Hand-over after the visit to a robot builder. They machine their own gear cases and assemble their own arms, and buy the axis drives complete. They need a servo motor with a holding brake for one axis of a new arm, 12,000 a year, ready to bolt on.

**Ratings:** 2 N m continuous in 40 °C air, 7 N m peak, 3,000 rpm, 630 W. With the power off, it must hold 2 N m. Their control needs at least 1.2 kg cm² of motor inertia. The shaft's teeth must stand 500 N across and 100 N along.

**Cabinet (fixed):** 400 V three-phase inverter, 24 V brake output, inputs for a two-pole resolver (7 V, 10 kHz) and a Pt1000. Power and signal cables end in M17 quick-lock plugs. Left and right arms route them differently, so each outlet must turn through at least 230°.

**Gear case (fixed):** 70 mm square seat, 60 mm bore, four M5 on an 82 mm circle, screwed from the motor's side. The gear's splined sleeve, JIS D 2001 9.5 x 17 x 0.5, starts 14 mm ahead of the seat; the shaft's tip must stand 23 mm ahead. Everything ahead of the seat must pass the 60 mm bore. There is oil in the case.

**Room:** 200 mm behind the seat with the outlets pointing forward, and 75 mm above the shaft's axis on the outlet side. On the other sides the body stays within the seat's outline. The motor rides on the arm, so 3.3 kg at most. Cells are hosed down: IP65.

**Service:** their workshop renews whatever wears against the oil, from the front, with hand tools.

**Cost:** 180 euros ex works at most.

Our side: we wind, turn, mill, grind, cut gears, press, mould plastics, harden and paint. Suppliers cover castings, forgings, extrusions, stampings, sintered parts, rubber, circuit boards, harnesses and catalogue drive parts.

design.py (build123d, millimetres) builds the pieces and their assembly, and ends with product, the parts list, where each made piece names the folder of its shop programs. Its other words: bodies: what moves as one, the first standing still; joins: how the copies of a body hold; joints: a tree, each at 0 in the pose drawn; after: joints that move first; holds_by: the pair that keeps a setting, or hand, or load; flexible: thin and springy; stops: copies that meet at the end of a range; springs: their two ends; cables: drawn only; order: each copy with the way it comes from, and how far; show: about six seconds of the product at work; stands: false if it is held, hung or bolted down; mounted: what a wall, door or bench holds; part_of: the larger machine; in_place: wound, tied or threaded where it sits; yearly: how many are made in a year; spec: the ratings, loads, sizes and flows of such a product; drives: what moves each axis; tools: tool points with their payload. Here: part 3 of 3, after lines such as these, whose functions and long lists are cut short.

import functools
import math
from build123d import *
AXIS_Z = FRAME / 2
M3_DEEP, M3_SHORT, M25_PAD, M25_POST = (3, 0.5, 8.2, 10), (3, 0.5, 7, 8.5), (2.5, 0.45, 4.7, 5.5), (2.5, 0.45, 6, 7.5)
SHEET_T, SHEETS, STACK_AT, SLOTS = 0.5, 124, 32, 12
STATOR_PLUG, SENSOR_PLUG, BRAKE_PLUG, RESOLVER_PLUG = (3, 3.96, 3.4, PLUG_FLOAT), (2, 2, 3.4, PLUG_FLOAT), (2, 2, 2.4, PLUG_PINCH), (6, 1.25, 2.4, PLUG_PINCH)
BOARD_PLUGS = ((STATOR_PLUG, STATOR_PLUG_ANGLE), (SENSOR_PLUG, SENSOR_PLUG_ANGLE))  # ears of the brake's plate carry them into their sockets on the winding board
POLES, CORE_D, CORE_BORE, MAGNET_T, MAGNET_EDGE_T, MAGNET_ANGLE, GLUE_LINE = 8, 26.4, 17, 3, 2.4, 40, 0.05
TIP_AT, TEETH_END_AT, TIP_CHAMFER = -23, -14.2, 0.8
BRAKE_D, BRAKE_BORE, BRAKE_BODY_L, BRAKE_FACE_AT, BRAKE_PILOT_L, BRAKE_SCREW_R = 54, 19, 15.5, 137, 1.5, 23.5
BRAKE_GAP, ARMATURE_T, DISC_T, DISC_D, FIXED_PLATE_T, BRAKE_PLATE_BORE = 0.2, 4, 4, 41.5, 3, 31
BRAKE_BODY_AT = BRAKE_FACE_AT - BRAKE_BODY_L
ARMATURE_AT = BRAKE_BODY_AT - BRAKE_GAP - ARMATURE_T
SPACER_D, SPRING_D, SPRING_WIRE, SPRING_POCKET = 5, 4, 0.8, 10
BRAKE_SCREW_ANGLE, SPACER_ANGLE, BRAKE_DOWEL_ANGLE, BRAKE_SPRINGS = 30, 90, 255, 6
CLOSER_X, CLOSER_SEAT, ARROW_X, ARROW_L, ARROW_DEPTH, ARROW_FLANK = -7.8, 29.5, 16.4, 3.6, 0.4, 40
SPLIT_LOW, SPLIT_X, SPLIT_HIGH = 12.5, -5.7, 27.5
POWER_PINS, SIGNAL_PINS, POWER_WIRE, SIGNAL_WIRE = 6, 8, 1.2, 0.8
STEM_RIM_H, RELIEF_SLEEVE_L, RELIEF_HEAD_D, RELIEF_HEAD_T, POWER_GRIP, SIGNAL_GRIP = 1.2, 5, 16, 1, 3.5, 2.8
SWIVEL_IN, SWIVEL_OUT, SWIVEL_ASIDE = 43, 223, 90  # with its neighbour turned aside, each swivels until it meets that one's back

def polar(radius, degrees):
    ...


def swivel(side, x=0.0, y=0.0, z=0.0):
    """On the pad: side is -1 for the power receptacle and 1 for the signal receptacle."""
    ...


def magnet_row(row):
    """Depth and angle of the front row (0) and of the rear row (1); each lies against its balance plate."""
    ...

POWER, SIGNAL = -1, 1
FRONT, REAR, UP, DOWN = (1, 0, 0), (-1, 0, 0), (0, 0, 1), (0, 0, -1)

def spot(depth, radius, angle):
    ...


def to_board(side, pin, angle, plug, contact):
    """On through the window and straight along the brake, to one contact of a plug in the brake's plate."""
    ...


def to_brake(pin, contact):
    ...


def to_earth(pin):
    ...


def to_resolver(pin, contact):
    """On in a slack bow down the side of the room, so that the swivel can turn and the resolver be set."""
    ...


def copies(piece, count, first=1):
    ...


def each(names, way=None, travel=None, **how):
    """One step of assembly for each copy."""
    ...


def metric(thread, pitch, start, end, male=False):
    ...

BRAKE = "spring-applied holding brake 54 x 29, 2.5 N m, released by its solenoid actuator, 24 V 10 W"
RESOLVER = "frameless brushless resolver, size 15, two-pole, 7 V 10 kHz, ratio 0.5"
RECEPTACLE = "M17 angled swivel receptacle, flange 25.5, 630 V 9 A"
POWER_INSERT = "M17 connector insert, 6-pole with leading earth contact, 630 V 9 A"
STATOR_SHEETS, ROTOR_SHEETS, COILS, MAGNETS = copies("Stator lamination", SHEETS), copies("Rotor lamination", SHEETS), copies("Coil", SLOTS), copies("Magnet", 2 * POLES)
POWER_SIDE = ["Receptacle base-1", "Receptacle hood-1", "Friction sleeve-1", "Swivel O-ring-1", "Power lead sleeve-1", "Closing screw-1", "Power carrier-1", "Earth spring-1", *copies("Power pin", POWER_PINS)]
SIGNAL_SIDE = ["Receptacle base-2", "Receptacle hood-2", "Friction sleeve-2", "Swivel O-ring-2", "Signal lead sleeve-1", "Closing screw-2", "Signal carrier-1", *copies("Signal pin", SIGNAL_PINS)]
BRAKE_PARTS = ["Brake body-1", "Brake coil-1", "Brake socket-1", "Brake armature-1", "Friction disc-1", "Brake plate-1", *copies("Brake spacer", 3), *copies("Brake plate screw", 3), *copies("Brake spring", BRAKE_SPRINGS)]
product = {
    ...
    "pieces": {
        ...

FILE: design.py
        "Brake coil": {"bought": BRAKE, "material": "copper", "finish": "copper", "grams": 42},
        "Brake socket": {"bought": BRAKE, "material": "PA6-GF30 V0", "finish": "white plastic", "grams": 0.2},
        "Brake armature": {"bought": BRAKE, "material": "steel", "finish": "blackened steel", "grams": 61},
        "Friction disc": {"bought": BRAKE, "material": "friction lining", "finish": "#6b5a3c plastic", "grams": 9},
        "Brake plate": {"bought": BRAKE, "material": "steel", "finish": "blackened steel", "grams": 38},
        "Brake spacer": {"bought": BRAKE, "material": "stainless steel 303", "finish": "stainless steel", "grams": 0.7},
        "Brake plate screw": {"bought": BRAKE, "material": "steel", "finish": "zinc steel", "grams": 1.1, "threads": [metric(3, 0.5, (0, 0, 0), (0, 0, -16), True)]},
        "Brake spring": {"bought": BRAKE, "material": "spring steel", "finish": "steel", "grams": 0.4},
        "Brake hub": {"bought": "splined brake hub, bore 15 with keyway", "material": "steel", "finish": "steel", "grams": 30},
        "Resolver stator": {"bought": RESOLVER, "material": "steel", "finish": "steel", "grams": 50},
        "Resolver rotor": {"bought": RESOLVER, "material": "steel", "finish": "copper", "grams": 20},
        "Resolver socket": {"bought": RESOLVER, "material": "PA6-GF30 V0", "finish": "white plastic", "grams": 0.3},
        "Resolver nut": {"bought": "ISO4035 M8x0.75"},
        "Earth terminal": {"bought": "crimp ring terminal M3, 0.25 to 0.5 mm2", "material": "copper", "finish": "tin", "grams": 0.4},
        "Lock washer": {"bought": "DIN 6798 A 3.2 serrated lock washer", "material": "spring steel", "finish": "zinc steel", "grams": 0.06},
        "Housing screw": {"bought": "ISO4762 M3x10", "finish": "black paint"},
        "Cover screw": {"bought": "DIN 7984 M3x8 low-head socket cap screw", "material": "steel", "finish": "black paint", "threads": [metric(3, 0.5, (0, 0, 0), (0, 0, -8), True)]},
        "Brake screw": {"bought": "ISO4762 M3x10"},
        "Earth screw": {"bought": "ISO4762 M3x6"},
        "Clamp screw": {"bought": "ISO4762 M2.5x6"},
        "Receptacle screw": {"bought": "ISO4762 M2.5x6", "finish": "blackened steel"},
        "Receptacle flange": {"bought": RECEPTACLE, "material": "zinc", "finish": "nickel", "grams": 13},
        "Receptacle base": {"bought": RECEPTACLE, "material": "zinc", "finish": "nickel", "grams": 17, "threads": [metric(2.5, 0.45, (CLOSER_X, 0, SPLIT_HIGH), (CLOSER_X, 0, SPLIT_HIGH - M25_PAD[2]))]},
        "Friction sleeve": {"bought": RECEPTACLE, "material": "TPU", "finish": "black plastic", "grams": 0.3},
        "Swivel O-ring": {"bought": RECEPTACLE, "material": "rubber FKM", "finish": "black rubber", "grams": 0.2},
        **{f"{kind} lead sleeve": {"bought": f"silicone rubber strain relief sleeve for a 12 mm hole, bore {grip}", "material": "silicone rubber", "finish": "#8a3b2a rubber", "grams": 0.8}
           for kind, grip in (("Power", POWER_GRIP), ("Signal", SIGNAL_GRIP))},
        "Window sleeve": {"bought": "silicone-coated glass sleeving, bore 12, wall 0.35, class H", "material": "silicone rubber", "finish": "#8a3b2a rubber", "grams": 0.1},
        "Flange O-ring": {"bought": "ORING 19x1.5", "material": "rubber FKM"},
        "Receptacle hood": {"bought": "hood of the M17 angled receptacle, thread M17 x 1", "material": "zinc", "finish": "nickel", "grams": 30},
        "Closing screw": {"bought": "ISO 14580 M2.5x6 six-lobe screw", "material": "stainless steel 304", "finish": "nickel", "threads": [metric(2.5, 0.45, (0, 0, 0), (0, 0, -6), True)]},
        "Power carrier": {"bought": POWER_INSERT, "material": "PBT-GF30 V0", "finish": "black plastic", "grams": 3.3},
        "Earth spring": {"bought": POWER_INSERT, "material": "phosphor bronze", "finish": "tin", "flexible": True, "grams": 0.012},
        "Signal carrier": {"bought": "M17 connector insert, 8-pole, 60 V 3.6 A", "material": "PBT-GF30 V0", "finish": "black plastic", "grams": 2.5},
        "Power pin": {"bought": "crimp pin contact 1 mm, gold-plated, 9 A", "material": "brass", "finish": "gold", "grams": 0.2},
        "Signal pin": {"bought": "crimp pin contact 1 mm, gold-plated, 9 A", "material": "brass", "finish": "gold", "grams": 0.2},
    },
    "bodies": {
        "frame": ["Main housing-1"],
        "rotor": ["Shaft-1", "Flywheel-1", *copies("Balance plate", 2), *ROTOR_SHEETS, *MAGNETS, "Magnet band-1", "Front bearing inner ring-1", "Rear bearing inner ring-1", *copies("Shaft circlip", 2),
                  "Key-1", "Brake hub-1", "Friction disc-1", "Resolver rotor-1", "Resolver nut-1"],
        "armature": ["Brake armature-1"],
        "power swivel": POWER_SIDE,
        "signal swivel": SIGNAL_SIDE,
    },
    "joins": [
        *[[a, b, "weld"] for a, b in zip(STATOR_SHEETS, STATOR_SHEETS[1:])],
        *[[sheet, "Main housing-1", "press"] for sheet in STATOR_SHEETS],  # a shrink fit: the welded stack drops into the housing at 160 C
        *[[piece, "Winding board-1", "solder"] for piece in (*COILS, "Temperature sensor-1", "Stator socket-1", "Sensor socket-1")],
        # The resin is cast under vacuum round a mandrel, and sets on all that it touches
        *[["Potting-1", other, "glue"] for other in ("Main housing-1", "End insulator-1", "End insulator-2", "Winding board-1", "Temperature sensor-1", *COILS)],
        *[[sheet, "Shaft-1", "press"] for sheet in ROTOR_SHEETS],
        *[[magnet, f"Balance plate-{k // POLES + 1}", "glue"] for k, magnet in enumerate(MAGNETS)],
        *[[magnet, "Magnet band-1", "glue"] for magnet in MAGNETS],
        *[[piece, "Shaft-1", "press"] for piece in ("Flywheel-1", "Balance plate-1", "Balance plate-2", "Front bearing inner ring-1", "Rear bearing inner ring-1", "Brake hub-1")],
        ["Front bearing outer ring-1", "Main housing-1", "press"], ["Shaft seal-1", "Main housing-1", "press"], ["Dowel-1", "Main housing-1", "press"], ["Dowel-2", "Brake body-1", "press"],
        # The plugs click into the brake plate's ears and into their sockets, behind catches of their own
        ["Stator plug-1", "Brake plate-1", "press"], ["Sensor plug-1", "Brake plate-1", "press"], ["Brake plug-1", "Brake socket-1", "press"], ["Resolver plug-1", "Resolver socket-1", "press"],
        ["Power lead sleeve-1", "Receptacle base-1", "press"], ["Signal lead sleeve-1", "Receptacle base-2", "press"],
        *[[sleeve, "Rear housing-1", "press"] for sleeve in copies("Window sleeve", 2)],
        # The carriers click into the hoods and the pins into the carriers, behind catches of the bought connector
        ["Power carrier-1", "Receptacle hood-1", "press"], ["Signal carrier-1", "Receptacle hood-2", "press"],
        *[[pin, "Power carrier-1", "press"] for pin in copies("Power pin", POWER_PINS)],
        *[[pin, "Signal carrier-1", "press"] for pin in copies("Signal pin", SIGNAL_PINS)],
    ],
    "joints": [
        {"name": "shaft", "type": "hinge", "on": "frame", "moves": "rotor", "at": [0, 0, AXIS_Z], "axis": [1, 0, 0]},
        {"name": "brake release", "type": "slide", "on": "frame", "moves": "armature", "at": [-ARMATURE_AT, 0, AXIS_Z], "axis": [-1, 0, 0], "range": [0, BRAKE_GAP]},
        # The swivels have no stops of their own. Only the last 20 degrees inward need the neighbour turned aside first
        {"name": "power swivel", "type": "hinge", "on": "frame", "moves": "power swivel", "at": list(swivel(POWER).position), "axis": [0, 0, -1], "range": [-SWIVEL_IN, SWIVEL_OUT],
         "after": {"signal swivel": SWIVEL_ASIDE}, "holds_by": ["Friction sleeve-1", "Receptacle flange-1"]},
        {"name": "signal swivel", "type": "hinge", "on": "frame", "moves": "signal swivel", "at": list(swivel(SIGNAL).position), "axis": [0, 0, 1], "range": [-SWIVEL_IN, SWIVEL_OUT],
         "after": {"power swivel": SWIVEL_ASIDE}, "holds_by": ["Friction sleeve-2", "Receptacle flange-2"]},
    ],
    "stops": [
        {"joint": "brake release", "at": 0, "between": ["Brake armature-1", "Friction disc-1"]},
        {"joint": "brake release", "at": BRAKE_GAP, "between": ["Brake armature-1", "Brake body-1"]},
        {"joint": "power swivel", "at": -SWIVEL_IN, "between": ["Receptacle hood-1", "Receptacle base-2"]},
        {"joint": "power swivel", "at": SWIVEL_OUT, "between": ["Receptacle hood-1", "Receptacle base-2"]},
        {"joint": "signal swivel", "at": -SWIVEL_IN, "between": ["Receptacle hood-2", "Receptacle base-1"]},
        {"joint": "signal swivel", "at": SWIVEL_OUT, "between": ["Receptacle hood-2", "Receptacle base-1"]},
    ],
    "springs": [{"copy": name, "from": ["armature", spot(BRAKE_BODY_AT - BRAKE_GAP, BRAKE_SCREW_R, k * 360 / BRAKE_SPRINGS)], "to": ["frame", spot(BRAKE_BODY_AT + SPRING_POCKET, BRAKE_SCREW_R, k * 360 / BRAKE_SPRINGS)]}
                for k, name in enumerate(copies("Brake spring", BRAKE_SPRINGS))],
    # 4 x 108 turns a phase, 11.2 ohms. With the skew, the teeth's saturation and the magnets at 100 C: 2.0 N m at 1.44 A, 7.1 N m at 5.7 A; 275 V of back EMF at 3000 rpm.
    "drives": [{"joint": "shaft", "by": ["Coil-1", "Magnet-1"], "rated": 2, "peak": 7, "speed": 18000, "brake": True},
               # Across the gap the solenoid pulls 260 N hot and 320 N cold (340 and 480 ampere-turns); the springs' 186 N push the armature back
               {"joint": "brake release", "by": ["Brake body-1", "Brake armature-1"], "rated": 260, "peak": 260, "speed": 7}],
    "tools": [{"on": "Shaft-1", "at": [-TIP_AT, 0, AXIS_Z], "payload_kg": 0}],  # it carries no weight: its load is the torque of the robot's gearing

    # All supplies, fuses, drivers and the stop circuit are in the robot's cabinet; the leads end at the two receptacles.
    # The inverter trips on overcurrent and on the sensor's 130 C. Power leads are 0.34 mm2 and signal leads 0.09 mm2, in ETFE.
    #   Inverter, 400 V three-phase, 1.44 A rated, 5.7 A peak: power pins 2, 3, 4 -> stator plug -> winding board U, V, W -> four coils a phase -> star point
    #   Brake output, 24 V 0.42 A, cut by the stop button and by a broken wire: power pins 5, 6 -> brake plug -> brake coil
    #   Protective earth: power pin 1, which mates first -> earth spring -> hood and base; and -> ring terminal under its own screw in the rear housing
    #   Resolver input, 7 V 10 kHz 50 mA: signal pins 1, 8 -> resolver plug -> excitation; 2, 3 -> sine; 6, 7 -> cosine
    #   Temperature input, 1 mA: signal pins 4, 5 -> sensor plug -> winding board -> Pt1000 between two coil ends
    "cables": [
        {"d": POWER_WIRE, "finish": "#7fb539 plastic", "through": to_earth(1)},
        *[{"d": POWER_WIRE, "finish": f"{colour} plastic", "through": to_board(POWER, pin, angle, 0, contact)}
          for contact, (pin, angle, colour) in enumerate(((2, 50, "blue"), (3, 57, "brown"), (4, 64, "#7a4aa0")))],
        *[{"d": POWER_WIRE, "finish": f"{colour} plastic", "through": to_brake(pin, contact)} for pin, contact, colour in ((5, 1, "red"), (6, 0, "black"))],
        *[{"d": SIGNAL_WIRE, "finish": "white plastic", "through": to_board(SIGNAL, pin, angle, 1, contact)} for contact, (pin, angle) in enumerate(((4, 126), (5, 130)))],
        *[{"d": SIGNAL_WIRE, "finish": f"{colour} plastic", "through": to_resolver(pin, contact)}
          for contact, (pin, colour) in enumerate(((1, "orange"), (8, "grey"), (2, "red"), (3, "black"), (7, "yellow"), (6, "blue")))],
    ],
    "order": [
        {"group": "board", "steps": [{"put": ["Winding board-1"]}, *each(["Temperature sensor-1"], FRONT, 5),
                                     *[{"put": [f"{kind} socket-1", *copies(f"{kind} socket pin", poles)], "from": REAR, "travel": 5} for kind, poles in (("Stator", STATOR_PLUG[0]), ("Sensor", SENSOR_PLUG[0]))]]},
        {"group": "stator", "steps": [
            {"put": STATOR_SHEETS[:1]}, *each(STATOR_SHEETS[1:], REAR, 5),
            {"put": copies("Slot liner", SLOTS), "from": REAR, "travel": 70},
            *each(["End insulator-1"], FRONT, 10), *each(["End insulator-2"], REAR, 10),
            {"put": COILS, "in_place": "wound"},
            *each(["@board"], REAR, 12)]},
        # Each receptacle comes from the harness bench with its leads drawn through base and sleeve, its pins crimped and its plugs on.
        *[{"group": group, "steps": [{"put": [f"{piece}-{k}" for piece in ("Receptacle flange", "Receptacle base", "Friction sleeve", "Swivel O-ring")]}, *each([sleeve], DOWN, 10)]}
          for k, group, sleeve in ((1, "power base", "Power lead sleeve-1"), (2, "signal base", "Signal lead sleeve-1"))],
        *[{"group": group, "steps": [{"put": insert}, {"put": copies(pin, count), "from": REAR, "travel": 25}, {"put": [hood], "from": REAR, "travel": 35}]}
          for group, insert, pin, count, hood in (("power hood", ["Power carrier-1", "Earth spring-1"], "Power pin", POWER_PINS, "Receptacle hood-1"),
                                                  ("signal hood", ["Signal carrier-1"], "Signal pin", SIGNAL_PINS, "Receptacle hood-2"))],
        {"group": "brake", "steps": [{"put": BRAKE_PARTS}, *each(["Dowel-2"], REAR, 10)]},
        # The rear housing is wired in the open. Its bore centres spring and bearing, and the brake's pilot shuts them in.
        {"group": "rear housing", "steps": [
            {"put": ["Rear housing-1"]}, *each(["Housing O-ring-1"], FRONT, 10), {"put": copies("Window sleeve", 2), "from": REAR, "travel": 40},
            {"put": copies("Flange O-ring", 2), "from": UP, "travel": 5},
            *each(["@power base", "@signal base"], UP, 10),
            {"put": copies("Receptacle screw", 8), "from": UP, "travel": 35},
            *each(["@power hood", "@signal hood"], UP, 25),
            {"put": copies("Closing screw", 2), "from": UP, "travel": 12},
            *each(["Earth terminal-1", "Lock washer-1", "Earth screw-1"], REAR, 25),
            *each(["Wave spring-1"], FRONT, 20),
            {"put": ["Rear bearing outer ring-1", "Rear bearing inner ring-1"], "from": FRONT, "travel": 20},
            *each(["@brake"], FRONT, 30),
            {"put": copies("Brake screw", 3), "from": REAR, "travel": 45},
            *each(["Brake plug-1"], REAR, 35),
            *[{"put": [f"{kind} plug-1", *copies(f"{kind} plug contact", plug[0])], "path": [[-10, 0, 0], [0, *polar(10, 180 - angle)]]} for kind, (plug, angle) in zip(("Stator", "Sensor"), BOARD_PLUGS)]]},
        {"group": "main housing", "steps": [
            {"put": ["Main housing-1"]},
            *each(["@stator"], REAR, 120),  # on a mandrel that holds it by a slot and is clocked in the dowel's hole
            {"put": ["Potting-1"], "in_place": "poured"},  # its mandrel is clocked there too, and two dummy plugs on it hold the sockets true while the resin sets
            {"put": ["Front bearing outer ring-1", "Front bearing inner ring-1"], "from": FRONT, "travel": 30},
            *each(["Bore circlip-1"], FRONT, 15),
            *each(["Dowel-1"], REAR, 10)]},
        # The motor is built up on its shaft, which stands on the press's anvil, so that no pressing passes through a bearing's balls.
        {"put": ["Shaft-1"]}, *each(["Balance plate-1", *ROTOR_SHEETS, "Balance plate-2"], REAR, 150),
        *[{"put": [magnet], "from": [0, *polar(1, 180 - magnet_row(k // POLES)[1] - k * 360 / POLES)], "travel": 10} for k, magnet in enumerate(MAGNETS)],
        {"put": ["Magnet band-1"], "in_place": "wound"},
        *each(["Key-1"], (0, -1, 0), 10), *each(["Brake hub-1", "Shaft circlip-2"], REAR, 75),
        # The balanced rotor stands tip up in a sleeve that holds its rear journal and bears on the shoulder there. The housing comes down
        # on guides, against the magnets' pull, and a tube presses the front bearing's inner ring home. The sleeve takes the flywheel's 7 kN too.
        *each(["@main housing"], FRONT, 170),
        *each(["Shaft circlip-1"], FRONT, 40),
        *each(["Shaft seal-1", "Flywheel-1"], FRONT, 35),
        # Turned over, the shaft stands on the flywheel's face, on a ring anvil, and is turned until the hub finds the disc. A tube through
        # the boss then presses the bearing's inner ring home with 1.4 kN, and spigot and dowel lead the two plugs into their sockets.
        *each(["@rear housing"], REAR, 70),
        {"put": copies("Housing screw", 4), "from": REAR, "travel": 50},
        {"put": ["Resolver stator-1", "Resolver socket-1", "Resolver rotor-1"], "from": REAR, "travel": 30},
        *each(["Resolver nut-1"], REAR, 10),
        {"put": copies("Resolver clamp", 3), "from": REAR, "travel": 20},
        {"put": copies("Clamp screw", 3), "from": REAR, "travel": 25},
        {"put": ["Resolver plug-1"], "path": [[0, 0, 8], [-20, 0, 0]]},
        *each(["Cover gasket-1", "Rear cover-1"], REAR, 10),
        {"put": copies("Cover screw", 4), "from": REAR, "travel": 15},
    ],
    "show": [
        {"move": {"power swivel": 140, "signal swivel": 140}, "seconds": 1},
        {"move": {"brake release": BRAKE_GAP}, "seconds": 0.3},
        {"move": {"shaft": 1080}, "seconds": 2},
        {"move": {"shaft": 0}, "seconds": 1.6},
        {"move": {"brake release": 0}, "seconds": 0.3},
        {"move": {"power swivel": 0, "signal swivel": 0}, "seconds": 1},
    ],
    "spec": {"size": [201, 70, None], "grams": 2780, "volts": 400, "watts": 630, "ip": 65, "mates": [["Main housing-1", "PCD 82"]],
             "loads": [{"joint": "shaft", "newton_metres": 7}, {"on": "Shaft-1", "newtons": 500, "way": [0, 0, -1], "at": [-(TIP_AT + TEETH_END_AT) / 2, 0, AXIS_Z]},
                       {"on": "Shaft-1", "newtons": 100, "way": [-1, 0, 0], "at": [-TIP_AT, 0, AXIS_Z]}]},
}
